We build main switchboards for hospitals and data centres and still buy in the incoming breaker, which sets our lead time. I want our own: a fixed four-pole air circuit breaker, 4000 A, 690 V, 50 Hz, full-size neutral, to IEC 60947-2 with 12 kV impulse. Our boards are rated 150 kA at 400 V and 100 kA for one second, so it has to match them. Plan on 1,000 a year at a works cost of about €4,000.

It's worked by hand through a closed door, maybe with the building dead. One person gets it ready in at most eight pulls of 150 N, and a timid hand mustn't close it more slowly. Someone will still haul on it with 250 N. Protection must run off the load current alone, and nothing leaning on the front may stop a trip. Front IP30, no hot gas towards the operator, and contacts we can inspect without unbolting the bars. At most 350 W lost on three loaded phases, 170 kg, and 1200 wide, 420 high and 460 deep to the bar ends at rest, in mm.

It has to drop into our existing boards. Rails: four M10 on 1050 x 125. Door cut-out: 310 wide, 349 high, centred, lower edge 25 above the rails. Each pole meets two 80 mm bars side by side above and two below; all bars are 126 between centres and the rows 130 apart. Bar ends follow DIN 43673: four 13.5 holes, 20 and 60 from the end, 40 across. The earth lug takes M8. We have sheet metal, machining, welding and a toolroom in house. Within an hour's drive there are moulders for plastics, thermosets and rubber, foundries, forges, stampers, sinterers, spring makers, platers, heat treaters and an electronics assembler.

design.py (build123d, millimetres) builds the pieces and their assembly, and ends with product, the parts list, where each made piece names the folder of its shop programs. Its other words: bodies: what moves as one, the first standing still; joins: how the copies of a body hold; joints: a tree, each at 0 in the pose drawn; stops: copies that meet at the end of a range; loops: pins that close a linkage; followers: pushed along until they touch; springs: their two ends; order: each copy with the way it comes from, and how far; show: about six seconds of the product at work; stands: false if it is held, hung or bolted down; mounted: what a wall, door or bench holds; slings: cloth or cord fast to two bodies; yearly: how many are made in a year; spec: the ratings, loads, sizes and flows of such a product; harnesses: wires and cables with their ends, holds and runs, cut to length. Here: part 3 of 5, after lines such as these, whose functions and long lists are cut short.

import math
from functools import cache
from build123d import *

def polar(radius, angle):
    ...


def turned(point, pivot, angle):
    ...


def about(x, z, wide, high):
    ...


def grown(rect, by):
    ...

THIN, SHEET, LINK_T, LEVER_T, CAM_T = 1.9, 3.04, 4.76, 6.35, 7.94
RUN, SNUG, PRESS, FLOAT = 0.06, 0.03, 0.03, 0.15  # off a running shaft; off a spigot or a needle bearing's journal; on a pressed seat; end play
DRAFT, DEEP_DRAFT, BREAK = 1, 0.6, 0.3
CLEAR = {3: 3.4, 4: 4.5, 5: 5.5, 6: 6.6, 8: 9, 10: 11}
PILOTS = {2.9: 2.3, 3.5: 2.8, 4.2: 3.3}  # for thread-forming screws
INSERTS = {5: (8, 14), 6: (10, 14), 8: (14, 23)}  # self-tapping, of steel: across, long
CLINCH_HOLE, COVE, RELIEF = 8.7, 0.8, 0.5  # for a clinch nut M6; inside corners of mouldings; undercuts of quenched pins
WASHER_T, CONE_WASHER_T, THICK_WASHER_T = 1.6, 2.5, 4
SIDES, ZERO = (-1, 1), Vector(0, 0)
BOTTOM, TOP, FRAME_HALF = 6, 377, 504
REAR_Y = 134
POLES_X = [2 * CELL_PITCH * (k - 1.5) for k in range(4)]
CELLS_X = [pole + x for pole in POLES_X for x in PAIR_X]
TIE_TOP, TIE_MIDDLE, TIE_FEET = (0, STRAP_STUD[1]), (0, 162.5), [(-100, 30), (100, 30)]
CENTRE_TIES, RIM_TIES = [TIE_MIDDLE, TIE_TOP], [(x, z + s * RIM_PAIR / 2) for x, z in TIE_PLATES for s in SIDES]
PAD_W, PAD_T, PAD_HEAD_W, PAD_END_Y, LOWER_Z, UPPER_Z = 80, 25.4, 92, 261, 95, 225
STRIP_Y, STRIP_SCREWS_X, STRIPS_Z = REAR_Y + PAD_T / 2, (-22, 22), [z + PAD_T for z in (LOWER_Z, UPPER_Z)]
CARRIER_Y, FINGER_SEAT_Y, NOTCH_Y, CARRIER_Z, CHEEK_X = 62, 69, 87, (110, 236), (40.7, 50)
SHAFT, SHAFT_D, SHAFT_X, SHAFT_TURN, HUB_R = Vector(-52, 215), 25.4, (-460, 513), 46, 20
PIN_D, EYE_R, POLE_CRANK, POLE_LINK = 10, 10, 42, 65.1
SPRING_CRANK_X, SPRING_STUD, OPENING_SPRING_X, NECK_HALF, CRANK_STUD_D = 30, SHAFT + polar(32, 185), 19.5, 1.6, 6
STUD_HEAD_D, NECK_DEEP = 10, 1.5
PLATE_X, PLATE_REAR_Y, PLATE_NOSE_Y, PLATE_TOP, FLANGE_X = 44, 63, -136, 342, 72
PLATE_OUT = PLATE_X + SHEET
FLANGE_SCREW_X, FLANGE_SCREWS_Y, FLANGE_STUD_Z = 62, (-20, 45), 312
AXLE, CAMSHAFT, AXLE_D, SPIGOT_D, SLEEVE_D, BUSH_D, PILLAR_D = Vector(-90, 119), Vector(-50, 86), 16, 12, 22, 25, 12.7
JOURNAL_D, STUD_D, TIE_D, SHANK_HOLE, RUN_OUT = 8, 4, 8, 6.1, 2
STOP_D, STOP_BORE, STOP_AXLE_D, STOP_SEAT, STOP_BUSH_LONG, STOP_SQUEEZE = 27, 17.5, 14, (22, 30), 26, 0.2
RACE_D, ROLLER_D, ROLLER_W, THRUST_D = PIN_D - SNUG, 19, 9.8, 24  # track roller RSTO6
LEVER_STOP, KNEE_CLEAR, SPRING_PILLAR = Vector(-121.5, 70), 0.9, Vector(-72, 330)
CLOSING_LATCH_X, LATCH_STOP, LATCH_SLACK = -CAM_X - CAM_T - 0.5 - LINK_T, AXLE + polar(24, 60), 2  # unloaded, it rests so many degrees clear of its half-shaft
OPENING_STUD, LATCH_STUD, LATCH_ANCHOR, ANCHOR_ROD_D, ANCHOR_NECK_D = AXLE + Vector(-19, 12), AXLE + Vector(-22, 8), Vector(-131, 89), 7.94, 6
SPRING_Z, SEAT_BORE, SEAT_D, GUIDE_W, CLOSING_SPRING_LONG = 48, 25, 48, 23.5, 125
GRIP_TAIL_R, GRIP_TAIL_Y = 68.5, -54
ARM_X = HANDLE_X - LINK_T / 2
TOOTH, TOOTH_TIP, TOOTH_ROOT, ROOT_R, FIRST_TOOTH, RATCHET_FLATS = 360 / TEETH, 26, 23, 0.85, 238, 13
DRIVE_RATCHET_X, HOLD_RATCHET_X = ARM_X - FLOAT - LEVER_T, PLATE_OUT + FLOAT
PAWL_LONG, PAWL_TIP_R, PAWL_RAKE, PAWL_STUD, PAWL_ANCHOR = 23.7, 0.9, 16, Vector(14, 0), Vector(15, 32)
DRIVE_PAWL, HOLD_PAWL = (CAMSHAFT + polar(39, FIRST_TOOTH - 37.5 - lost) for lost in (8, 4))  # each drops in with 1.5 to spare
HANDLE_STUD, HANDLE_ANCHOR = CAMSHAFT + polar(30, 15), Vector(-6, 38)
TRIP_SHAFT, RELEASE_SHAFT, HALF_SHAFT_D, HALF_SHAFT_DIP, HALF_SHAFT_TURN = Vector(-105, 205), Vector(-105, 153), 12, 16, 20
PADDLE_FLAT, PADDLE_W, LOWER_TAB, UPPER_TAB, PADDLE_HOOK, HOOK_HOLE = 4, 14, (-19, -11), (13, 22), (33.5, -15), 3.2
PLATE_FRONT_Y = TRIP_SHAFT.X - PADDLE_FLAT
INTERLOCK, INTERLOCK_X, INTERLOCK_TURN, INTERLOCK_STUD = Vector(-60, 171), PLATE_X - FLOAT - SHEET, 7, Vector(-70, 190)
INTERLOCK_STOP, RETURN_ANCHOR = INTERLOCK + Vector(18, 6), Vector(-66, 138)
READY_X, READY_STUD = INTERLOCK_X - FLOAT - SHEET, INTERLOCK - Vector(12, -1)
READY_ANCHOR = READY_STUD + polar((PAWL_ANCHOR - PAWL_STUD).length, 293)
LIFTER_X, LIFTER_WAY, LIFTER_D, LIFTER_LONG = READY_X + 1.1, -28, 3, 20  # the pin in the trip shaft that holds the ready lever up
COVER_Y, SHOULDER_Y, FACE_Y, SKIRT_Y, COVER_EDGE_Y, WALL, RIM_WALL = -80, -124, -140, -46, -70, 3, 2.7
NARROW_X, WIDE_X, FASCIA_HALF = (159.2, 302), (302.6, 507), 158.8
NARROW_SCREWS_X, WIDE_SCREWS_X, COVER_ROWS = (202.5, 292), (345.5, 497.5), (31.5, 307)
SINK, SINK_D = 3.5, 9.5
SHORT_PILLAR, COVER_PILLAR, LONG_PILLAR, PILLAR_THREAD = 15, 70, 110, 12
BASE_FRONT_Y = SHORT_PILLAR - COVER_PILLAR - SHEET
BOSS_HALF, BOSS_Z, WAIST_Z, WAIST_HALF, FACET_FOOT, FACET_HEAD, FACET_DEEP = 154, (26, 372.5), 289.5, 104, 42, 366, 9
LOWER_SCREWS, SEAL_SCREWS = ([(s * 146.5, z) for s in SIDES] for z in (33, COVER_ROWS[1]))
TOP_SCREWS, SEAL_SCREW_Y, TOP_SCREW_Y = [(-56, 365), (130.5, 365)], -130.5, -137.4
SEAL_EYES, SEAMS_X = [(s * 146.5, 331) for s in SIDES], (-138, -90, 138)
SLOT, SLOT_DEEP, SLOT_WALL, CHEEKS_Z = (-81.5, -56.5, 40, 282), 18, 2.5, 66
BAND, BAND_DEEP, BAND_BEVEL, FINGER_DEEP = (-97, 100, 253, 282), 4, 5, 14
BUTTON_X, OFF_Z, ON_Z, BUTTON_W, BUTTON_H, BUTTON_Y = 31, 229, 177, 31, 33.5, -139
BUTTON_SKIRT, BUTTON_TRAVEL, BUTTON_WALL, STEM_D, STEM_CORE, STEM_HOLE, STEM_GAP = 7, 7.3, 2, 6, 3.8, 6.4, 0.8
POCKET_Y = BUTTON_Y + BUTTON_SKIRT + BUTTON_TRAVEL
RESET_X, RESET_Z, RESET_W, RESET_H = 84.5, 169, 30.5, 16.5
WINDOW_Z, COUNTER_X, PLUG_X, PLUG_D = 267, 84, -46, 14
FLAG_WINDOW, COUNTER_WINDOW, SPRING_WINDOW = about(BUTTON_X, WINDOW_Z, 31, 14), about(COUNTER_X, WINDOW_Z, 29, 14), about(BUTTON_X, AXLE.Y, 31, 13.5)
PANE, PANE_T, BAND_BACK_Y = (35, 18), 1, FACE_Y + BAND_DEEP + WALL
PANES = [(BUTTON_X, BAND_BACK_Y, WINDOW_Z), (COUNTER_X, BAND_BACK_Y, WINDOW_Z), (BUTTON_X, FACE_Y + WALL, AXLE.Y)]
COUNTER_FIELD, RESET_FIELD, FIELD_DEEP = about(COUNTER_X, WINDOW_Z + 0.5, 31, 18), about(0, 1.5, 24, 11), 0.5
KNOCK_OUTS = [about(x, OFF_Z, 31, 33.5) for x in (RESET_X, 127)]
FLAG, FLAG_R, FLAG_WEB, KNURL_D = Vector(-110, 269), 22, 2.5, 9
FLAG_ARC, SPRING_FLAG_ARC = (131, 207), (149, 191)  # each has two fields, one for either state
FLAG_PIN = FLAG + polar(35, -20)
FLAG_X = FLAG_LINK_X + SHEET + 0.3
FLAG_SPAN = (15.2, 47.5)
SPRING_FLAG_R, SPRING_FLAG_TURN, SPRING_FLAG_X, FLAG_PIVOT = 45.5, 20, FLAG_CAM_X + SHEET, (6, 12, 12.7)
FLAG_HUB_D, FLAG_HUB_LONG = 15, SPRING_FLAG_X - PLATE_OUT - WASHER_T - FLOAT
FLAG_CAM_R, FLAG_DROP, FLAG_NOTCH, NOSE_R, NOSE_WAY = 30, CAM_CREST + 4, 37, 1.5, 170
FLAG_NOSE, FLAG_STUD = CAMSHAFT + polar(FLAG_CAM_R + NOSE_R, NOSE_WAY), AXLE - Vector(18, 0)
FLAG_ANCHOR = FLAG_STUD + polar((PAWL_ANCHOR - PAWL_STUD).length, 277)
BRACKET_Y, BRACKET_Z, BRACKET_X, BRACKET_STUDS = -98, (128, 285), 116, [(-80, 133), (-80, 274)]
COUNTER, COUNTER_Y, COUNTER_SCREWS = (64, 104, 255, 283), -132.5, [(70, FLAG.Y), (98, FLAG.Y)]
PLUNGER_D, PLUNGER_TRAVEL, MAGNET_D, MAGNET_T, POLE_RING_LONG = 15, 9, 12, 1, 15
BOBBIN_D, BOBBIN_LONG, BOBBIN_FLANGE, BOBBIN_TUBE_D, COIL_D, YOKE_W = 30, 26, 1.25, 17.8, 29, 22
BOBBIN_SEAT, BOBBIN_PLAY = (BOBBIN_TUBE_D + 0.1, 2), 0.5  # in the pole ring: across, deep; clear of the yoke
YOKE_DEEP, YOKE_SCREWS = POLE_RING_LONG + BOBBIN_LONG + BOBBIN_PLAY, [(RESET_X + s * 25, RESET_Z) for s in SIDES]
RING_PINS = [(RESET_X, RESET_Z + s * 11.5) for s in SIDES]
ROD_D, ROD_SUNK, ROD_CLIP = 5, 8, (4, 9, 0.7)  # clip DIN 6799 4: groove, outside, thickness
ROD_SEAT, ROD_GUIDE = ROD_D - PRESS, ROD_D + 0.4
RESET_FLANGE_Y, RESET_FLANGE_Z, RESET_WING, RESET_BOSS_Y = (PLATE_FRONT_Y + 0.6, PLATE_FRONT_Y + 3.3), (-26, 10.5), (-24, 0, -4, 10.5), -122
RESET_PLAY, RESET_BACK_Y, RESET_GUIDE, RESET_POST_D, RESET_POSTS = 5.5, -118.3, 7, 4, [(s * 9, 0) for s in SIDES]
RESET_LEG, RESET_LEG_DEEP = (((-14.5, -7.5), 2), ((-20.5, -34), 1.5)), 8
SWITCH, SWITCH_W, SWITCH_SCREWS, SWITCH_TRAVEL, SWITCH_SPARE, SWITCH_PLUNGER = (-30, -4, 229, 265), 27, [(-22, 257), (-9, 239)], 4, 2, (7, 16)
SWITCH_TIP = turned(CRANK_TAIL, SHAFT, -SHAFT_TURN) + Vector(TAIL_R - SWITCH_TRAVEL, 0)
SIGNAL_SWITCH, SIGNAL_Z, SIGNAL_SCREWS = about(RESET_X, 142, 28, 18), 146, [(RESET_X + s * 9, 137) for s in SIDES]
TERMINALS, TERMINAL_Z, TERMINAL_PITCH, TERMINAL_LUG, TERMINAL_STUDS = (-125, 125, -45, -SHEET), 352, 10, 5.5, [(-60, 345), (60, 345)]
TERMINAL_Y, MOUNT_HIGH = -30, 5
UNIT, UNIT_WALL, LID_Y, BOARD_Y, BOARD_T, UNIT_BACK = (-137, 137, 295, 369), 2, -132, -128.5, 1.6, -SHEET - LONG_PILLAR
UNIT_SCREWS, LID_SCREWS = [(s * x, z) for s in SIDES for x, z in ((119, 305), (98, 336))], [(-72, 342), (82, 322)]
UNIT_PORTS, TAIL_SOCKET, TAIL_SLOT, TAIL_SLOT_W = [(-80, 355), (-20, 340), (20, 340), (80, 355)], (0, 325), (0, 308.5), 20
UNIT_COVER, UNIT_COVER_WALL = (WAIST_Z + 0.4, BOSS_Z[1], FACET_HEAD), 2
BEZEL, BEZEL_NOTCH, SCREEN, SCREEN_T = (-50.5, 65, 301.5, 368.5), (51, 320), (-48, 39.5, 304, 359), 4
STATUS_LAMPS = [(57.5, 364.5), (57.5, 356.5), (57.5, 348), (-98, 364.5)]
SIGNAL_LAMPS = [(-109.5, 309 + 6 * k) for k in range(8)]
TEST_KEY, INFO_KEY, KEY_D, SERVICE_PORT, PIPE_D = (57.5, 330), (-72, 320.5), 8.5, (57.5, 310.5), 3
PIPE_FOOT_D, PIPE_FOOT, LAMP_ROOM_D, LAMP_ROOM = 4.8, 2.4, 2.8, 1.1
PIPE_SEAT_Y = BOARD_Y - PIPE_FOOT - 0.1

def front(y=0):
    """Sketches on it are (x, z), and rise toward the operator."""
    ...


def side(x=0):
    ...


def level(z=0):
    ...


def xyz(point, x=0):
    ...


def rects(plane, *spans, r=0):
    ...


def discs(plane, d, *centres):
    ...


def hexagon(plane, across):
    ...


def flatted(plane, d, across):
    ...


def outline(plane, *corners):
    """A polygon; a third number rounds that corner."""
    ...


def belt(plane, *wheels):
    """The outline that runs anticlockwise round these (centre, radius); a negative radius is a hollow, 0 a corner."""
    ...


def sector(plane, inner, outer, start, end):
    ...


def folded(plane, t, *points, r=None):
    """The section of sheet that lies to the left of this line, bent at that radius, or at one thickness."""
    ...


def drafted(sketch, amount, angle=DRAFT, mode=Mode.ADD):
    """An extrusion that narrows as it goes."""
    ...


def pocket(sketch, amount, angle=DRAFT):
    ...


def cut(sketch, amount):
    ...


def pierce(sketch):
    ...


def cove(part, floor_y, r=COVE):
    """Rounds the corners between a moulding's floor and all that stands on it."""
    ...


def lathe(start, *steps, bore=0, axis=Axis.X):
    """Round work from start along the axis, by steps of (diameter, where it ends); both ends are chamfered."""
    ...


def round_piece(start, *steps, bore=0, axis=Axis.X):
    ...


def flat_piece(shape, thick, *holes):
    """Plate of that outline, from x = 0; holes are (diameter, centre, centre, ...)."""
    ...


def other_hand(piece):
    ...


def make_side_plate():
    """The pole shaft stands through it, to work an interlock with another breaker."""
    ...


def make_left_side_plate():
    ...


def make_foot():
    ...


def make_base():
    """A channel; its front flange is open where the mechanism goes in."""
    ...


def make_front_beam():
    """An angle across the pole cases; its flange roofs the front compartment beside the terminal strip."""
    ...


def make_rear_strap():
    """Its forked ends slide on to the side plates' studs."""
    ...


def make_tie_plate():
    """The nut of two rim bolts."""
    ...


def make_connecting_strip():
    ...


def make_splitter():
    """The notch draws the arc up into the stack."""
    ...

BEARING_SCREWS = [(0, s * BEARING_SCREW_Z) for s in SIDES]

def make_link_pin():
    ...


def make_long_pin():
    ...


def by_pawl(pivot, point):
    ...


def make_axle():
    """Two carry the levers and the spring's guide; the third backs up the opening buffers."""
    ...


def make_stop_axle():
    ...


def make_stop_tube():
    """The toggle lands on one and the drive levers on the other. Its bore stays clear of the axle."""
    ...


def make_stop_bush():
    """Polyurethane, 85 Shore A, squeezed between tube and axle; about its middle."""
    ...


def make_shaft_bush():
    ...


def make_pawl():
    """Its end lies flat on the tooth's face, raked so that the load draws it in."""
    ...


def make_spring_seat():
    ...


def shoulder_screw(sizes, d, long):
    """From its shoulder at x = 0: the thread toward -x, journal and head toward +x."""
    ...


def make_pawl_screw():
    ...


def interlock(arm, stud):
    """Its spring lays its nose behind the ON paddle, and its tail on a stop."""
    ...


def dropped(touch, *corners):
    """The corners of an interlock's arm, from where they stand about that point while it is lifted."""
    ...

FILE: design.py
def make_ready_lever():
    """Its finger lies on the trip shaft's pin, so it bars ON while OFF is held, the actuator is out or the opening latch is not home."""
    r = 2
    touch = TRIP_SHAFT + polar(LIFTER_LONG - 3, LIFTER_WAY) + polar(LIFTER_D / 2 + r, LIFTER_WAY + 90)
    finger_post = dropped(touch, (12, -20, 3), (12, r + 0.5, 4), (-r, r + 0.5, r), (-r, -r, r), (5, -r, 1.5), (5, -20, 2))
    return interlock([(4, 9, 5), *finger_post], *dropped(READY_STUD, ZERO))


# ================================================================ Flags, counter, switches and trip actuator
def make_flag_link():
    eye = Vector((FLAG_PIN - SPRING_STUD).length, 0)
    return flat_piece(belt(side(), (ZERO, 7), (eye, 6)), SHEET, (CRANK_STUD_D, ZERO), (STUD_D - PRESS, eye))


FLAG_HUB_X = (PLATE_X - 15, FLAG_X + FLAG_WEB)


def make_flag_spindle():
    """Knurled for the flag; the counter's shaft is bonded into its right end."""
    end = COUNTER[0] - 2
    with BuildPart() as part:
        lathe(-PLATE_OUT - 1, (JOURNAL_D - RUN, FLOAT - PLATE_X), (10.5, FLAG_HUB_X[0]), (KNURL_D + 2 * PRESS, PLATE_X - FLOAT), (JOURNAL_D - RUN, end))
        cut(discs(side(end), 4 + SNUG), -9)
    return part.part


def make_contact_flag():
    web, pin = side(FLAG_X), FLAG_PIN - FLAG
    with BuildPart() as part:
        extrude(sector(web, 3, FLAG_R, *FLAG_ARC), FLAG_WEB / 2)
        extrude(belt(web, (ZERO, 7.5), (pin, 5)), FLAG_WEB)
        drafted(sector(web, FLAG_R - 2.2, FLAG_R, *FLAG_ARC), FLAG_SPAN[0] - FLAG_X, DEEP_DRAFT)
        drafted(sector(web.offset(FLAG_WEB / 2), FLAG_R - 2.2, FLAG_R, *FLAG_ARC), FLAG_SPAN[1] - FLAG_X - FLAG_WEB / 2, DEEP_DRAFT)
        drafted(discs(web, 14), FLAG_HUB_X[0] - FLAG_X)
        pierce(discs(side(), KNURL_D))
        pierce(discs(side(), STUD_D + 0.2, pin))
    return part.part


def make_spring_flag():
    """From the outer face of its web; its rim reaches back past the plate, behind the window."""
    web, root, stud = side(-FLAG_WEB), (ZERO, FLAG_HUB_D / 2 - 1), FLAG_STUD - AXLE
    with BuildPart() as part:
        extrude(belt(web, root, *[(polar(SPRING_FLAG_R - 1, angle), 0) for angle in (SPRING_FLAG_ARC[0] + 15, SPRING_FLAG_ARC[1] - 1)]), FLAG_WEB)
        extrude(belt(web, root, (FLAG_NOSE - AXLE, NOSE_R)), FLAG_WEB)
        drafted(sector(side(), SPRING_FLAG_R - 2.6, SPRING_FLAG_R, *SPRING_FLAG_ARC), FLAG_SPAN[0] - SPRING_FLAG_X, DEEP_DRAFT)
        drafted(discs(side(), FLAG_HUB_D), -FLAG_HUB_LONG)
        drafted(discs(side(), 9, stud), -5.5)
        pierce(discs(side(), PIN_D))
        pierce(discs(side(), STUD_D, stud))
    return part.part


def make_flag_pivot():
    """It is also the end screw of the levers' axle."""
    return shoulder_screw(FLAG_PIVOT, PIN_D - RUN, FLAG_HUB_LONG + 2 * FLOAT)


def make_flag_cam():
    """The nose falls over the notch's sharp edge; the round one lifts it again as the breaker closes."""
    edge, floor = NOSE_WAY - FLAG_DROP, (turned(FLAG_NOSE, AXLE, SPRING_FLAG_TURN) - CAMSHAFT).length - NOSE_R
    with BuildPart() as part:
        extrude(discs(side(), 2 * FLAG_CAM_R), SHEET)
        pierce(sector(side(), floor, FLAG_CAM_R + 1, edge - FLAG_NOTCH, edge))
        fillet(part.edges().filter_by(Axis.X).sort_by_distance(xyz(polar(FLAG_CAM_R, edge - FLAG_NOTCH)))[0], 3)
        pierce(flatted(side(), AXLE_D + 0.1, RATCHET_FLATS + 0.05))
    return part.part


def make_accessory_bracket():
    with BuildPart() as part:
        extrude(folded(level(BRACKET_Z[0]), SHEET, (PLATE_OUT, BRACKET_STUDS[0][0] + 8), (PLATE_OUT, BRACKET_Y), (BRACKET_X, BRACKET_Y)), BRACKET_Z[1] - BRACKET_Z[0])
        pierce(discs(side(), CLEAR[5], *BRACKET_STUDS))
        pierce(discs(front(), ROD_GUIDE, (RESET_X, RESET_Z)))
        pierce(discs(front(), STUD_D, *RING_PINS))
        pierce(discs(front(), 3, *YOKE_SCREWS, *SIGNAL_SCREWS))
        pierce(discs(front(), CLEAR[3], *COUNTER_SCREWS))
    return part.part


def make_actuator_yoke():
    half, ear = BOBBIN_D / 2 + THIN, YOKE_SCREWS[1][0] - RESET_X + 5.5
    with BuildPart() as part:
        extrude(folded(level(), THIN, (-ear, 0), (-half, 0), (-half, YOKE_DEEP), (half, YOKE_DEEP), (half, 0), (ear, 0)), YOKE_W / 2, both=True)
        pierce(discs(front(), CLEAR[3], *[(x - RESET_X, 0) for x, _ in YOKE_SCREWS]))
    return part.part


def make_actuator_pole_ring():
    """Two pins hold it on the bracket, true to the rod's guide; it centres plunger and bobbin."""
    with BuildPart() as part:
        lathe(0, (BOBBIN_D + 1, POLE_RING_LONG), bore=PLUNGER_D, axis=Axis.Y)
        cut(discs(front(POLE_RING_LONG), BOBBIN_SEAT[0]), BOBBIN_SEAT[1])
        cut(discs(front(), STUD_D, *[(0, z - RESET_Z) for _, z in RING_PINS]), -6)
    return part.part


def make_actuator_bobbin():
    bore, tube, rim, far = PLUNGER_D / 2 + 0.1, BOBBIN_TUBE_D / 2, BOBBIN_D / 2, BOBBIN_LONG - BOBBIN_FLANGE
    spigot = [(bore + 0.17, 0.2 - BOBBIN_SEAT[1]), (tube - 0.04, 0.2 - BOBBIN_SEAT[1]), (tube, 0)]
    with BuildPart() as part:
        revolve(outline(level(), *spigot, (rim, 0), (rim, BOBBIN_FLANGE), (tube, BOBBIN_FLANGE + 0.15, 0.4), (tube, far - 0.15, 0.4), (rim, far), (rim, BOBBIN_LONG),
                        (bore + 0.15, BOBBIN_LONG), (bore, BOBBIN_LONG / 2)), Axis.Y)
    return part.part


def make_actuator_coil():
    with BuildPart() as part:
        revolve(rects(level(), (BOBBIN_TUBE_D / 2, COIL_D / 2, BOBBIN_FLANGE + 0.15, BOBBIN_LONG - BOBBIN_FLANGE - 0.15), r=0.4), Axis.Y)
    return part.part


def make_actuator_plunger():
    with BuildPart() as part:
        lathe(PLUNGER_TRAVEL, (PLUNGER_D - 2 * RUN, YOKE_DEEP - MAGNET_T), axis=Axis.Y)
        cut(discs(front(PLUNGER_TRAVEL), ROD_SEAT), -ROD_SUNK - 1)
    return part.part


def make_actuator_rod():
    """Knurled at both ends. Its clip takes the spring, and pushes the striker ahead of it."""
    groove, _, wide = ROD_CLIP
    return round_piece(RESET_BOSS_Y - ROD_SUNK, (ROD_D, RESET_BOSS_Y), (groove, RESET_BOSS_Y + wide + 0.05), (ROD_D, BRACKET_Y + SHEET + PLUNGER_TRAVEL + ROD_SUNK), axis=Axis.Y)


RESET_FLOOR_Y, STRIKER_DECK_Y = BUTTON_Y + BUTTON_WALL, RESET_BOSS_Y - BUTTON_WALL


def make_striker():
    """A cup over the actuator's spring. Its wing pulls the trip paddle, and its flange lets the signal switch go."""
    (face_y, back_y), half = RESET_FLANGE_Y, RESET_W / 2 + 1
    with BuildPart() as part:
        drafted(rects(front(back_y), (-half, half, *RESET_FLANGE_Z), RESET_WING, r=2), back_y - face_y)
        drafted(discs(front(back_y), ROD_CLIP[1] + 3.4), back_y - STRIKER_DECK_Y, DEEP_DRAFT)
        drafted(discs(front(STRIKER_DECK_Y), ROD_D + 3.2), STRIKER_DECK_Y - RESET_FLOOR_Y - RESET_PLAY, DEEP_DRAFT)
        pocket(discs(front(back_y), ROD_CLIP[1] + 0.7), back_y - RESET_BOSS_Y, DEEP_DRAFT)
        pocket(discs(front(face_y), RESET_POST_D + 0.5, *RESET_POSTS), face_y - back_y)
        pierce(discs(front(), ROD_SEAT))
    return part.part


def make_reset_button():
    """It rides on the striker by two posts, and springs out with it. The striker trips the breaker within their play, so nothing that lies
    against the button can stop it; and while the button is pressed in, its leg bars ON."""
    cap, rim = about(0, 0, RESET_W, RESET_H), front(RESET_BACK_Y)
    with BuildPart() as part:
        drafted(rects(rim, cap, r=2.5), RESET_BACK_Y - BUTTON_Y, DEEP_DRAFT)
        pocket(rects(front(BUTTON_Y), RESET_FIELD, r=1), -FIELD_DEEP)
        drafted(belt(rim, *RESET_LEG), RESET_LEG_DEEP)
        pocket(rects(rim, grown(cap, -BUTTON_WALL), r=1), RESET_BACK_Y - RESET_FLOOR_Y, DEEP_DRAFT)
        drafted(discs(front(RESET_FLOOR_Y), RESET_POST_D + 0.5, *RESET_POSTS), RESET_FLOOR_Y - RESET_FLANGE_Y[1] - 1.8, 0.5)
        cove(part, RESET_FLOOR_Y, 0.5)
    return part.part


def make_counter():
    """Five drums behind a window; a ratchet inside adds one at each swing of its shaft."""
    with BuildPart() as part:
        extrude(rects(front(BRACKET_Y), COUNTER, r=2), BRACKET_Y - COUNTER_Y)
        cut(rects(front(COUNTER_Y), *[about(COUNTER_X + 5.2 * k, WINDOW_Z, 4.4, 8) for k in range(-2, 3)]), -1)
        cut(discs(side(COUNTER[0]), 4.1, FLAG), 12)
        cut(discs(front(BRACKET_Y), 3, *COUNTER_SCREWS), 7)
    return part.part


def make_counter_shaft():
    return round_piece(COUNTER[0] - 10, (4, COUNTER[0] + 11.9))


def make_auxiliary_switch():
    """Two changeover contacts; about the middle of its width."""
    with BuildPart() as part:
        extrude(rects(side(), SWITCH, r=2), SWITCH_W / 2, both=True)
        pierce(discs(side(), CLEAR[3], *SWITCH_SCREWS))
        cut(discs(front(SWITCH[0]), SWITCH_PLUNGER[0] + 0.1, (0, SWITCH_TIP.Y)), -SWITCH_PLUNGER[1])
    return part.part


def plunger(d, long):
    """Round-nosed, from its tip along z."""
    with BuildPart() as part:
        Cylinder(d / 2, long, align=(Align.CENTER, Align.CENTER, Align.MIN))
        fillet(part.edges().sort_by(Axis.Z)[0], 0.4 * d)
    return part.part


def make_signal_switch():
    with BuildPart() as part:
        extrude(rects(front(BRACKET_Y), SIGNAL_SWITCH, r=1), 6.5)
        pierce(discs(front(), CLEAR[3], *SIGNAL_SCREWS))
        cut(discs(front(BRACKET_Y - 1), 4.1, (RESET_X, SIGNAL_Z)), 6)
    return part.part


def terminal_x(way):
    return TERMINAL_PITCH * (way - 12.5)


def make_terminal_strip():
    """24 spring terminals: the breaker's wires come from below, the switchboard's from above."""
    with BuildPart() as part:
        extrude(rects(level(TERMINAL_Z), TERMINALS), TOP - TERMINAL_Z)
        extrude(rects(front(-SHEET), *[about(x, z + 1, 14, 14) for x, z in TERMINAL_STUDS]), TERMINAL_LUG)
        pierce(discs(front(), CLEAR[4], *TERMINAL_STUDS))
        cut(discs(level(TOP), 4.5, *[(terminal_x(way), -16) for way in range(1, 25)]), -8)
        cut(rects(level(TOP), *[about(terminal_x(way), TERMINAL_Y, 4, 7) for way in range(1, 25)]), -3)
    return part.part


# ================================================================ Covers
def tray_room(left, right, face_y):
    with BuildPart() as part:
        drafted(rects(front(SKIRT_Y), grown((left, right, BOTTOM, TOP), -RIM_WALL)), SKIRT_Y - face_y - WALL)
        fillet(part.edges().filter_by_position(Axis.Y, face_y, SKIRT_Y - 1), 1.2)
        drafted(rects(front(SKIRT_Y), (left - 40, right + 40, BOTTOM + RIM_WALL, TOP - RIM_WALL)), SKIRT_Y - COVER_EDGE_Y)
    return part.part


def tray(left, right, face_y):
    """A face with low side walls, and deep ones above and below."""
    with BuildPart() as part:
        drafted(rects(front(SKIRT_Y), (left, right, BOTTOM, TOP)), SKIRT_Y - face_y, DEEP_DRAFT)
        fillet(part.edges().filter_by_position(Axis.Y, face_y - 1, SKIRT_Y - 1), 1)
        add(tray_room(left, right, face_y), mode=Mode.SUBTRACT)
    return part.part


@cache
def side_cover(span, screws_x):
    screws, inside = [(x, z) for x in screws_x for z in COVER_ROWS], front(COVER_Y + WALL)
    with BuildPart() as part:
        add(tray(*span, COVER_Y))
        drafted(rects(inside, *[(span[0] + 2, span[1] - 2, z - 0.8, z + 0.8) for z in (85, 140, 198, 256, 340)]), -5)
        fillet(part.edges(Select.NEW), 0.6)
        drafted(rects(front(COVER_EDGE_Y), about(span[0] + 1, (BOTTOM + TOP) / 2, 2, 12)), WALL)  # the gate's land
        drafted(discs(inside, SINK_D + 5, *screws), COVER_Y + WALL + SHEET + COVER_PILLAR)
        pocket(discs(front(COVER_Y), SINK_D, *screws), -SINK)
        pocket(discs(front(COVER_Y), CLEAR[4] + 0.3, *screws), -8)
    return part.part


def make_wide_cover_right():
    return side_cover(WIDE_X, WIDE_SCREWS_X)


def make_wide_cover_left():
    return other_hand(make_wide_cover_right())


def make_narrow_cover_right():
    return side_cover(NARROW_X, NARROW_SCREWS_X)


def make_narrow_cover_left():
    return other_hand(make_narrow_cover_right())


def door_boss(bottom, top, facet_end, inset=0, back=0):
    """What stands through the switchboard's door. Its facets are widest at the waist, and run out at facet_end."""
    with BuildPart() as part:
        drafted(rects(front(SHOULDER_Y + back), grown((-BOSS_HALF, BOSS_HALF, bottom, top), -inset)), SHOULDER_Y + back - FACE_Y - inset)
        for s in SIDES:
            crease = Vector(s * WAIST_HALF, FACE_Y + inset, WAIST_Z)
            normal = Vector(s * (BOSS_HALF - WAIST_HALF), 0, facet_end - WAIST_Z).cross(Vector(s * (BOSS_HALF - WAIST_HALF), FACET_DEEP, 0))
            split(bisect_by=Plane(crease, z_dir=normal), keep=Keep.TOP if normal.Y > 0 else Keep.BOTTOM)
    return part.part


def scored(lines, boss):
    """Grooves half a millimetre deep that follow the boss's face."""
    with BuildPart() as part:
        extrude(lines, -FACET_DEEP - 1)
        add(Pos(0, 0.5) * boss, mode=Mode.SUBTRACT)
    return part.part

def band_hollow(wall=0):
    _, right, low, high = grown(BAND, wall)
    floor = FACE_Y + BAND_DEEP + wall
    with BuildPart() as part:
        extrude(outline(side(SLOT[1]), (FACE_Y, low), (floor, low + BAND_BEVEL + wall / 2), (floor, high - BAND_BEVEL - wall / 2), (FACE_Y, high)), right + 1 - SLOT[1])
        drafted(rects(front(FACE_Y), (SLOT[0], right, low - 1, high + 1)), FACE_Y - floor, 2, Mode.INTERSECT)
    return part.part


def button_pockets(wall=0):
    return rects(front(FACE_Y), *[grown(about(BUTTON_X, z, BUTTON_W, BUTTON_H), 0.5 + wall) for z in (OFF_Z, ON_Z)], r=1.5 + wall)


def slot_cheeks():
    """Two deep ribs on the skirt, between which the grip's tail runs."""
    inside, floor = FACE_Y + WALL, BOTTOM + 2
    with BuildPart() as part:
        drafted(rects(front(inside), *[(x + s * 0.1, x + s * (WALL - 0.2), 0, CHEEKS_Z + 2) for s, x in zip(SIDES, SLOT)]), inside - GRIP_TAIL_Y, 0.5)
        pierce(rects(side(), (FACE_Y, 0, -1, floor), (FACE_Y, SHOULDER_Y + 1, -1, BOSS_Z[0] + 2)))
        pierce(discs(side(), 2 * (GRIP_TAIL_R - 8), CAMSHAFT))
    return part.part


def pane_seats():
    with BuildPart() as part:
        for x, y, z in PANES:
            drafted(rects(front(y), grown(about(x, z, *PANE), 0.25), r=1), PANE_T)
    return part.part


def reset_guides():
    """Four ribs round the reset button; its leg passes between two of them."""
    left, right, low, high = grown(about(RESET_X, RESET_Z, RESET_W, RESET_H), 0.35 + BUTTON_WALL / 2)
    return rects(front(FACE_Y + WALL), *[about(x, RESET_Z + 2, BUTTON_WALL, 10) for x in (left, right)], *[about(RESET_X, z, 18, BUTTON_WALL) for z in (low, high)])


FINGER_ROOM = (BAND[0], SLOT[0] + 1, *BAND[2:])


def make_fascia():
    face, boss = front(FACE_Y), door_boss(BOSS_Z[0], WAIST_Z, FACET_FOOT)
    with BuildPart() as part:
        add(tray(-FASCIA_HALF, FASCIA_HALF, SHOULDER_Y))
        add(boss)
        add(door_boss(BOSS_Z[0], WAIST_Z, FACET_FOOT, WALL, WALL), mode=Mode.SUBTRACT)
        # Walls behind the band, the handle's slot and the buttons; screw bosses
        add(band_hollow(WALL))
        drafted(rects(face, (SLOT[0] - SLOT_WALL, SLOT[1] + SLOT_WALL, CHEEKS_Z, SLOT[3] + SLOT_WALL)), -SLOT_DEEP)
        add(slot_cheeks())
        drafted(rects(face, grown(FINGER_ROOM, SLOT_WALL)), -FINGER_DEEP - SLOT_WALL)
        drafted(button_pockets(SLOT_WALL), FACE_Y - POCKET_Y - WALL, DEEP_DRAFT)
        drafted(reset_guides(), -RESET_GUIDE)
        drafted(discs(front(FACE_Y + 2), SINK_D + 4, *LOWER_SCREWS), -4)
        drafted(discs(front(FACE_Y + 6), 10, *LOWER_SCREWS), FACE_Y + 6 - BASE_FRONT_Y + COVER_PILLAR)
        drafted(discs(front(SHOULDER_Y + WALL), 10, *SEAL_SCREWS), SHOULDER_Y + WALL - UNIT_BACK)
        # Hollows of the face
        add(band_hollow(), mode=Mode.SUBTRACT)
        pocket(rects(front(FACE_Y + BAND_DEEP), COUNTER_FIELD, r=0.5), -FIELD_DEEP)
        pocket(rects(face, SLOT), -FINGER_DEEP)
        pocket(rects(front(FACE_Y + FINGER_DEEP), grown(SLOT, -0.5), r=5.5), FINGER_DEEP - SLOT_DEEP)  # a throat, rounded like the grip, that keeps a probe of 2.5 out
        pocket(rects(face, FINGER_ROOM), -FINGER_DEEP)
        pocket(button_pockets(), FACE_Y - POCKET_Y, DEEP_DRAFT)
        pocket(discs(face, SINK_D, *LOWER_SCREWS), -SINK)
        add(scored(rects(face, *KNOCK_OUTS) - rects(face, *[grown(rect, -1) for rect in KNOCK_OUTS]), boss), mode=Mode.SUBTRACT)
        # Windows and holes
        pocket(rects(face, FLAG_WINDOW, COUNTER_WINDOW, about(RESET_X, RESET_Z, RESET_W + 0.6, RESET_H + 0.6), r=1), -BAND_DEEP - WALL)
        pocket(rects(face, SPRING_WINDOW, r=3), -WALL)
        add(pane_seats(), mode=Mode.SUBTRACT)
        pocket(rects(front(SHOULDER_Y), grown(UNIT, 1), r=4), -WALL)
        pocket(discs(face, CLEAR[4] + 0.4, *LOWER_SCREWS), -13)
        pocket(discs(front(SHOULDER_Y), CLEAR[4] + 0.7, *SEAL_SCREWS), SHOULDER_Y - UNIT_BACK)
        pierce(discs(face, STEM_HOLE, (BUTTON_X, OFF_Z), (BUTTON_X, ON_Z), (PLUG_X, WINDOW_Z)))
    return part.part


def make_window_pane():
    with BuildPart() as part:
        extrude(rects(front(), about(0, 0, *PANE), r=1.5), PANE_T)
    return part.part


def bezel_outline(plane, by=0):
    (left, right, low, high), (notch_x, notch_z) = grown(BEZEL, by), BEZEL_NOTCH
    return outline(plane, (left, low), (notch_x + by, low), (notch_x + by, notch_z - by), (right, notch_z - by), (right, high), (left, high))


def seal_eyes(by=0):
    """The sunk keyholes for a sealing wire."""
    return discs(front(FACE_Y), 8.5 + 2 * by, *SEAL_EYES), rects(front(FACE_Y), *[grown(about(x, z, 3.5, 32), by) for x, z in SEAL_EYES], r=1.5)


def make_trip_unit_cover():
    face, boss = front(FACE_Y), door_boss(*UNIT_COVER)
    with BuildPart() as part:
        add(boss)
        add(door_boss(*UNIT_COVER, UNIT_COVER_WALL), mode=Mode.SUBTRACT)
        drafted(discs(face, SINK_D + 3.5, *SEAL_SCREWS), FACE_Y - SEAL_SCREW_Y - UNIT_COVER_WALL)
        drafted(discs(front(SEAL_SCREW_Y), 8, *SEAL_SCREWS), SEAL_SCREW_Y - SHOULDER_Y)
        drafted(discs(face, 9, *TOP_SCREWS), FACE_Y - TOP_SCREW_Y - 1.4)
        for eye in seal_eyes(UNIT_COVER_WALL):
            drafted(eye, FACE_Y - SHOULDER_Y + 1)
        add(boss, mode=Mode.INTERSECT)
        for eye in seal_eyes():
            pocket(eye, FACE_Y - SHOULDER_Y + 1 + UNIT_COVER_WALL)
        pocket(discs(face, SINK_D - 0.5, *SEAL_SCREWS), FACE_Y - SEAL_SCREW_Y)
        pocket(discs(face, CLEAR[4] + 0.6, *SEAL_SCREWS), FACE_Y - SHOULDER_Y)
        pocket(discs(face, 6.2, *TOP_SCREWS), FACE_Y - TOP_SCREW_Y)
        pocket(bezel_outline(face, 0.3), -UNIT_COVER_WALL)
        add(scored(rects(face, *[(x - 0.5, x + 0.5, BEZEL[2] if abs(x) < WAIST_HALF else WAIST_Z + 3, BEZEL[3] + 1) for x in SEAMS_X]), boss), mode=Mode.SUBTRACT)
        pierce(discs(face, PIPE_D + 0.3, *TOP_SCREWS, STATUS_LAMPS[3], *SIGNAL_LAMPS))
        pierce(discs(face, KEY_D + 0.5, INFO_KEY))
        pierce(rects(face, about(*SERVICE_PORT, 4, 9.8), r=1.6))
    return part.part


def make_push_button():
    """From its face toward +y; the stem stands just clear of the paddle."""
    cap, rim = about(0, 0, BUTTON_W, BUTTON_H), front(BUTTON_SKIRT)
    tip = PLATE_FRONT_Y - SHEET - STEM_GAP - BUTTON_Y
    with BuildPart() as part:
        drafted(rects(rim, cap, r=1.5), BUTTON_SKIRT)
        fillet(part.faces().sort_by(Axis.Y)[0].edges(), 0.6)
        pocket(rects(rim, grown(cap, -BUTTON_WALL), r=1), BUTTON_SKIRT - BUTTON_WALL)
        drafted(discs(front(BUTTON_WALL), STEM_D + 0.3), BUTTON_WALL - tip, 0.5)
        cove(part, BUTTON_WALL, 0.5)
        pocket(discs(front(tip), STEM_CORE), tip - BUTTON_WALL, 0.5)
    return part.part


def make_blanking_plug():
    """A push-on clip holds its stem behind the fascia."""
    with BuildPart() as part:
        drafted(discs(front(), PLUG_D), 1.5)
        drafted(discs(front(), STEM_D + 2 * PRESS), -2 * WALL, 0.5)
        pocket(discs(front(2 * WALL), STEM_CORE), 2 * WALL, 0.5)
    return part.part


# ================================================================ Trip unit
PORT_SIZES, LID_BOSS_CORE = [(34, 18), (28, 26), (28, 26), (34, 18)], 3


def make_trip_unit_case():
    rim_y, floor_y, seat_y = LID_Y + UNIT_WALL, UNIT_BACK - UNIT_WALL, BOARD_Y + BOARD_T
    with BuildPart() as part:
        drafted(rects(front(rim_y), UNIT, r=4), rim_y - UNIT_BACK)
        pocket(rects(front(rim_y), grown(UNIT, -UNIT_WALL), r=2), rim_y - floor_y)
        drafted(discs(front(floor_y), 9, *UNIT_SCREWS), floor_y - seat_y)
        drafted(discs(front(floor_y), 7, *LID_SCREWS), floor_y - seat_y)
        cove(part, floor_y)
        pocket(discs(front(UNIT_BACK), CLEAR[4] + 0.5, *UNIT_SCREWS), UNIT_BACK - seat_y, DEEP_DRAFT)
        pocket(discs(front(UNIT_BACK), 3.6, *LID_SCREWS), LID_BOSS_CORE)
        cut(discs(front(seat_y), PILOTS[2.9], *LID_SCREWS), -9)
        pocket(rects(front(UNIT_BACK), *[about(*port, *size) for port, size in zip(UNIT_PORTS, PORT_SIZES)], r=1.5), UNIT_WALL)
    return part.part


def make_trip_unit_lid():
    """Its bezel stands through the cover, and carries the display."""
    back_y, face = LID_Y + UNIT_WALL, front(FACE_Y)
    with BuildPart() as part:
        drafted(rects(front(back_y), UNIT, r=4), UNIT_WALL)
        drafted(bezel_outline(front(LID_Y)), LID_Y - FACE_Y)
        pocket(bezel_outline(front(back_y), -UNIT_WALL), LID_Y - FACE_Y)
        drafted(rects(face, grown(SCREEN, UNIT_WALL)), -SCREEN_T - UNIT_WALL)
        pocket(rects(face, grown(SCREEN, 0.25)), -SCREEN_T)
        drafted(discs(face, PIPE_D + 2.8, *STATUS_LAMPS[:3]), FACE_Y - PIPE_SEAT_Y)
        drafted(discs(front(LID_Y), 6.5, *TOP_SCREWS), LID_Y - TOP_SCREW_Y - 1.4)
        drafted(discs(front(back_y), 6.5, *LID_SCREWS), back_y - BOARD_Y)
        pierce(discs(face, PILOTS[2.9], *TOP_SCREWS))
        pierce(discs(face, 3.2, *LID_SCREWS))
        pierce(discs(face, 9.5, *UNIT_SCREWS))
        pocket(discs(front(back_y), PIPE_FOOT_D + 0.2, *STATUS_LAMPS, *SIGNAL_LAMPS), back_y - PIPE_SEAT_Y)
        pocket(discs(front(PIPE_SEAT_Y), PIPE_D + 0.2, *STATUS_LAMPS, *SIGNAL_LAMPS), PIPE_SEAT_Y - FACE_Y, DEEP_DRAFT)
        pierce(discs(face, KEY_D + 0.2, TEST_KEY, INFO_KEY))
        pierce(rects(face, about(*SERVICE_PORT, 4, 9.8), about(*TAIL_SLOT, TAIL_SLOT_W, 4), r=1.6))
    return part.part


def make_trip_board():
    """As it is made: its x is the breaker's -x, its y the breaker's z, and its top looks to the rear."""
    with BuildPart() as part:
        extrude(rects(level(), grown(UNIT, -2.6), r=2), BOARD_T)
        pierce(rects(level(), about(*TAIL_SLOT, TAIL_SLOT_W, 3), r=1))
        pierce(discs(level(), 4.3, *UNIT_SCREWS))
        pierce(discs(level(), 3.2, *[(-x, z) for x, z in LID_SCREWS]))
    return part.part


KEY_Y, KEY_HOLLOW_D, KEY_HOLLOW = BOARD_Y - 0.7, 5.5, 1.6  # 0.2 clear of its switch


def key(wall_y):
    """Its collar lies behind that wall of the lid, and the switch stands in its hollow back."""
    with BuildPart() as part:
        drafted(discs(front(), KEY_D + 1.8), KEY_Y - wall_y)
        drafted(discs(front(), KEY_D), KEY_Y - FACE_Y + 0.4)
        fillet(part.edges().sort_by(Axis.Y)[0], 0.8)
        pocket(discs(front(), KEY_HOLLOW_D), KEY_HOLLOW)
    return part.part


def make_test_key():
    return key(FACE_Y + UNIT_WALL)


def make_info_key():
    return key(LID_Y + UNIT_WALL)


def make_light_pipe():
    """Its foot stands over the lamp, trapped between board and lid."""
    with BuildPart() as part:
        drafted(discs(front(), PIPE_FOOT_D), PIPE_FOOT)
        drafted(discs(front(-PIPE_FOOT), PIPE_D), BOARD_Y - PIPE_FOOT - FACE_Y, DEEP_DRAFT)
        pocket(discs(front(), LAMP_ROOM_D), LAMP_ROOM)
    return part.part


def make_display():
    with BuildPart() as part:
        extrude(rects(front(), SCREEN), -SCREEN_T)
    return part.part


def make_service_socket():
    """USB-C, upright on the board and 11.5 high: its mouth is flush with the cover, so a plug goes home with any overmould."""
    high = BOARD_Y - FACE_Y
    floor = front(6.5 - high)
    with BuildPart() as part:
        extrude(rects(front(), about(0, 0, 3.2, 8.9), r=1.5), high)
        cut(rects(floor, about(0, 0, 2.56, 8.34), r=1.2), 7)
        extrude(rects(floor, about(0, 0, 0.7, 6.7)), 5)
    return part.part


# ================================================================ Springs
STUD_LONG, STUD_NECK_D, STUD_NECK = {"short": 12, "long": 16, "handle": 20}, 2.8, 2.5  # grooved pins; the neck lies so far from the free end
PADDLE_SPRING_X = PADDLE_HOOK[0]
PAWL_SPRINGS_X = (DRIVE_RATCHET_X + LEVER_T - STUD_LONG["long"] + STUD_NECK, HOLD_RATCHET_X + STUD_LONG["long"] - STUD_NECK)
LATCH_SPRINGS_X = (*(s * (STUD_LONG["short"] - STUD_NECK) for s in SIDES), CLOSING_LATCH_X + STUD_LONG["short"] - STUD_NECK)
READY_SPRING_X = READY_X + SHEET - STUD_LONG["short"] + STUD_NECK
HANDLE_STUD_X = ARM_X + 1.5
HANDLE_SPRING_X = HANDLE_STUD_X + STUD_LONG["handle"] - STUD_NECK


# Extension springs: wire, outside, coils. Their lengths run from the middle of one loop's wire to that of the other.
COILS = {
    "Opening spring": (2.6, 18.2, 23),  # 204 N, and 75 N open
    "Opening latch spring": (1.4, 10.5, 18),  # 28 N, and 57 N tripped: the two give 1.3 N m, against 0.7 N m to roll home under the trip shaft
    "Latch spring": (1.2, 9.4, 15),  # 36 N
    "Pawl spring": (0.5, 6, 25),
    "Handle spring": (1.2, 10, 26),  # 0.4 N m at home, where the handle weighs 0.2
    "Return spring": (0.6, 6, 35),
    "Interlock spring": (0.7, 6, 27),  # it holds the trip shaft on its stop with 0.15 N m
}


def hooked(name, x, a, a_d, b, b_d):
    """The ends of a spring whose loops bear on the far sides of two necks of these diameters."""
    way, wire = (b - a).normalized(), COILS[name][0]
    return xyz(a - way * (a_d + wire) / 2, x), xyz(b + way * (b_d + wire) / 2, x)


def paddle_hook(shaft):
    """The web under a paddle's hole, as a neck: its middle, and its size across the corners."""
    high = PADDLE_HOOK[1] - HOOK_HOLE / 2 - LOWER_TAB[0]
    return shaft + Vector(-PADDLE_FLAT - SHEET / 2, LOWER_TAB[0] + high / 2), math.hypot(SHEET, high)


# Each copy: the bodies at its two ends, its place, and the two necks
HOOKS = {
    "Opening spring": [("pole shaft", "frame", s * OPENING_SPRING_X, SPRING_STUD, STUD_HEAD_D - 2 * NECK_DEEP, SPRING_PILLAR, PILLAR_D - 2 * NECK_DEEP) for s in SIDES],
    "Opening latch spring": [("opening latch", "frame", x, OPENING_STUD, STUD_NECK_D, LATCH_ANCHOR, ANCHOR_NECK_D) for x in LATCH_SPRINGS_X[:2]],
    "Latch spring": [("closing latch", "frame", LATCH_SPRINGS_X[2], LATCH_STUD, STUD_NECK_D, LATCH_ANCHOR, ANCHOR_NECK_D)],
    "Pawl spring": [*((pawl, body, x, by_pawl(pivot, PAWL_STUD), STUD_NECK_D, by_pawl(pivot, PAWL_ANCHOR), STUD_NECK_D)
                      for pawl, body, pivot, x in zip(("drive pawl", "holding pawl"), ("handle", "frame"), (DRIVE_PAWL, HOLD_PAWL), PAWL_SPRINGS_X)),
                    ("ready lever", "frame", READY_SPRING_X, READY_STUD, STUD_NECK_D, READY_ANCHOR, STUD_NECK_D),
                    ("spring flag", "frame", PAWL_SPRINGS_X[1], FLAG_STUD, STUD_NECK_D, FLAG_ANCHOR, STUD_NECK_D)],
    "Handle spring": [("handle", "frame", HANDLE_SPRING_X, HANDLE_STUD, STUD_NECK_D, HANDLE_ANCHOR, STUD_NECK_D)],
    "Return spring": [("release shaft", "frame", PADDLE_SPRING_X, *paddle_hook(RELEASE_SHAFT), RETURN_ANCHOR, STUD_NECK_D)],
    "Interlock spring": [("trip shaft", "interlock", PADDLE_SPRING_X, *paddle_hook(TRIP_SHAFT), INTERLOCK_STUD, STUD_NECK_D)],
}
PULLS = {name: [(one, other, *hooked(name, *necks)) for one, other, *necks in copies] for name, copies in HOOKS.items()}

# Wire, outside, active coils, free and fitted length
SPRINGS = {
    "Closing spring": (6.5, 47, 9, 155, CLOSING_SPRING_LONG),  # 910 N, and 1900 N charged: 45 J, against 27 to 32 J for fingers, opening springs and friction
    "Finger spring": (1.1, 7.6, 11, 28, NOTCH_Y - FINGER_SEAT_Y),  # 49 N; the main tips touch with 34 N, the arcing tips with 16 N
    "Button spring": (0.65, 11, 3, 22, POCKET_Y - BUTTON_Y - BUTTON_WALL),
    "Reset spring": (0.6, 10, 4, 20, STRIKER_DECK_Y - RESET_FLOOR_Y),
    "Actuator spring": (0.9, 8.5, 17, 52, BRACKET_Y - RESET_BOSS_Y - ROD_CLIP[2]),  # 25 N, and 17 N thrown; the trip paddle takes 7 N, and 10 to 13 N under the greatest fault
    **{name: (wire, outer, coils, round((coils + 1) * wire + 2 * (outer - 1.5 * wire), 1), math.dist(*PULLS[name][0][2:])) for name, (wire, outer, coils) in COILS.items()},
}


def make_spring(name):
    wire, outer, _, _, long = SPRINGS[name]
    loop = outer - 1.5 * wire if name in COILS else 0
    with BuildPart() as part:
        add(Pos(0, 0, loop) * ring(outer - 2 * wire, outer, long - 2 * loop))
        if loop:
            with BuildSketch(front()):
                with Locations((0, long / 2)):
                    SlotOverall(long, outer - 0.2 * wire, rotation=90)
                    SlotOverall(long - wire, outer - 1.8 * wire, rotation=90, mode=Mode.SUBTRACT)
            extrude(amount=wire / 2, both=True)
    return part.part


# ================================================================ Standard parts
HEADS = {"ISO4762": {3: (5.5, 3, 2.5), 4: (7, 4, 3), 5: (8.5, 5, 4), 6: (10, 6, 5), 8: (13, 8, 6), 10: (16, 10, 8)}, "ISO7380": {6: (10.5, 3.3, 4)},
         "ISO7045": {3: (5.6, 2.4, 0), 4: (8, 3.1, 0), 5: (9.5, 3.7, 0)}, "TAPPING": {2.9: (5.5, 2.4, 0), 3.5: (6.6, 2.9, 0), 4.2: (8, 3.5, 0)}}  # across, high, key


def ring(bore, d, high):
    with BuildPart() as part:
        extrude(discs(level(), d), high)
        cut(discs(level(), bore), high)
    return part.part


def screw(standard, d, long):
    across, high, socket = HEADS[standard][d]
    with BuildPart() as part:
        extrude(discs(level(), across), high)
        fillet(part.edges().sort_by(Axis.Z)[-1], 0.1 * d if standard == "ISO4762" else 0.6 * high)
        extrude(discs(level(), d), -long)
        cut(hexagon(level(high), socket) if socket else rects(level(high), about(0, 0, d, 0.25 * d), about(0, 0, 0.25 * d, d)), -0.55 * high)
    return part.part


def nut(d, across, high):
    with BuildPart() as part:
        extrude(hexagon(level(), across), high)
        cut(discs(level(), d), high)
    return part.part


def lock_nut(d, across, high, over_ring):
    with BuildPart() as part:
        add([nut(d, across, high), ring(d, 0.9 * across, over_ring)])
    return part.part


def make_clinch_nut():
    return round_piece(-0.9, (CLINCH_HOLE, 0), (11, 4), bore=6, axis=Axis.Z)


def dowel(d, long):
    return round_piece(0, (d, long), axis=Axis.Z)


def spring_stud(size):
    neck = STUD_LONG[size] - STUD_NECK
    return round_piece(0, (STUD_D, neck - 0.8), (2.8, neck + 0.8), (STUD_D, STUD_LONG[size]), axis=Axis.Z)


def clip(groove, d, thick):
    with BuildPart() as part:
        add(ring(groove, d, thick))
        cut(outline(level(), ZERO, polar(d, -27), polar(d, 27)), thick)
    return part.part


def insert(d):
    across, long = INSERTS[d]
    with BuildPart() as part:
        extrude(discs(level(), across), -long)
        pierce(discs(level(), d))
    return part.part


def pillar_threads(long):
    return [(0, PILLAR_THREAD), (long, long - PILLAR_THREAD)] if long > 2 * PILLAR_THREAD else [(0, long)]


def pillar(long):
    """Hexagon spacer, M4 at both ends."""
    with BuildPart() as part:
        extrude(hexagon(level(), 7), long)
        for start, end in pillar_threads(long):
            cut(discs(level(start), 4), end - start)
    return part.part


def make_tie_mount():
    """A bridge on an adhesive pad; the bundle runs along x."""
    with BuildPart() as part:
        extrude(rects(level(), about(0, 0, 19, 19), r=2), 1.2)
        extrude(rects(level(), about(0, 0, 10, 6)), MOUNT_HIGH)
        cut(rects(level(1.2), about(0, 0, 5.5, 8)), 2.3)
    return part.part


# ================================================================ Places
LEFT, RIGHT, FORE, AFT, UP, DOWN = (-1, 0, 0), (1, 0, 0), (0, -1, 0), (0, 1, 0), (0, 0, 1), (0, 0, -1)


def hinged(piece, point, *places_x, angle=0):
    return [Pos(xyz(point, x)) * Rot(X=angle) * piece for x in places_x or [0]]


def opposed(piece, point, x=0):
    """The right-hand copy, after one turned about for the left side."""
    return [Pos(xyz(point, -x)) * Rot(Z=180) * piece, Pos(xyz(point, x)) * piece]


def both(x, thick):
    return -x - thick, x


def in_cells(*offsets):
    return [cell + x for cell in CELLS_X for x in offsets or [0]]


def facing(piece, way, *points):
    """Copies whose z points that way."""
    return [Plane(point, z_dir=way).location * piece for point in points]


def on_side(piece, way, x, *points):
    return facing(piece, way, *[xyz(point, x) for point in points])


def on_sides(piece, x, *points, outward=1):
    return [copy for s in SIDES for copy in on_side(piece, (s * outward, 0, 0), s * x, *points)]


def on_face(piece, way, y, *points):
    return facing(piece, way, *[(x, y, z) for x, z in points])


def on_top(piece, z, *points):
    return facing(piece, UP, *[(x, y, z) for x, y in points])


def each(centres_x, points):
    return [(centre + x, other) for centre in centres_x for x, other in points]


def pulling(name):
    spring = make_spring(name)
    return [Plane(a, x_dir=(Vector(b) - Vector(a)).cross(Vector(RIGHT)), z_dir=Vector(b) - Vector(a)).location * spring for *_, a, b in PULLS[name]]


def cover_screws(*rows):
    return [(s * x, z) for z in rows for s in SIDES for x in NARROW_SCREWS_X + WIDE_SCREWS_X]


STRIP_FIXINGS = each(POLES_X, [(0, z) for z in STRIPS_Z])
STRIP_BOLTS = [Vector(x, STRIP_Y, z + PAD_T / 2) for x in in_cells(*STRIP_SCREWS_X) for z in STRIPS_Z]
RIM_BOLTS = each(POLES_X, RIM_TIES)
# The faces that the centre bolts clamp: the lower ones those of the case, the upper ones beam and strap
CENTRE_FRONTS, CENTRE_BACKS = ([Vector(x, y + s * sheet, z) for (_, z), sheet in zip(CENTRE_TIES, (0, SHEET)) for x in POLES_X] for s, y in zip(SIDES, (0, REAR_Y)))
STOP_BUSH_X = PLATE_X - FLOAT - STOP_SEAT[1] + STOP_BUSH_LONG / 2
BEARING_BOLTS = each(POLES_X, [(0, SHAFT.Y + z) for _, z in BEARING_SCREWS])
FLANGE_SCREWS, FLANGE_STUDS = [(s * FLANGE_SCREW_X, y) for s in SIDES for y in FLANGE_SCREWS_Y], [(s * FLANGE_SCREW_X, FLANGE_STUD_Z) for s in SIDES]
FRAME_OUT, YOKE_Y = FRAME_HALF + SHEET, BRACKET_Y + SHEET
SWITCH_X, BUTTONS = PLATE_OUT + SWITCH_W / 2, [(BUTTON_X, OFF_Z), (BUTTON_X, ON_Z)]
LOOM_Z, RISER_X = 48, 98
RECESS_MOUNTS = [(s * x, LOOM_Z) for s in SIDES for x in (411, 285, 159, 93)]
WALL_MOUNTS, BRACKET_MOUNTS_Z = [(s * RISER_X, z) for s in SIDES for z in (100, 190, 280)], (225, 274)

if __name__ == "__main__":
    washer, wide_washer, pin_clip, link_pin = ring(6.4, 12, WASHER_T), ring(6.4, 18, WASHER_T), clip(8, 16, 1), make_link_pin()
    track_roller, long_pin, pawl, spring_seat = ring(PIN_D, ROLLER_D, ROLLER_W), make_long_pin(), make_pawl(), make_spring_seat()
    plain_axle, stop_axle, short_stud, long_stud, pillar_stud, button = make_axle(), make_stop_axle(), spring_stud("short"), spring_stud("long"), dowel(4, 10), make_push_button()
    clinch_nut, frame_stud, frame_nut, shaft_bush, pane, light_pipe = make_clinch_nut(), dowel(6, 15), nut(6, 10, 5.2), make_shaft_bush(), make_window_pane(), make_light_pipe()
    actuator, winding = Pos(RESET_X, YOKE_Y, RESET_Z), Pos(RESET_X, YOKE_Y + POLE_RING_LONG, RESET_Z)
    strip, splitter, tie_mount, pawl_screw, pivot_nut = make_connecting_strip(), make_splitter(), make_tie_mount(), make_pawl_screw(), lock_nut(6, 10, 5.2, 7)
    thick_washer, tie_plate, stop_tube, stop_bush, end_screw = ring(10.5, 25, THICK_WASHER_T), make_tie_plate(), make_stop_tube(), make_stop_bush(), screw("ISO7380", 6, 12)
    assembly = Compound(children=[
        Location() * make_base(),  # Base-1
        Location() * make_front_beam(),  # Front beam-1
        Pos(0, 0, TIE_TOP[1]) * make_rear_strap(),  # Rear strap-1
        Pos(FRAME_HALF, 0, 0) * make_side_plate(),  # Side plate-1
        Pos(-FRAME_OUT, 0, 0) * make_left_side_plate(),  # Left side plate-1
        Location() * make_foot(),  # Foot-1
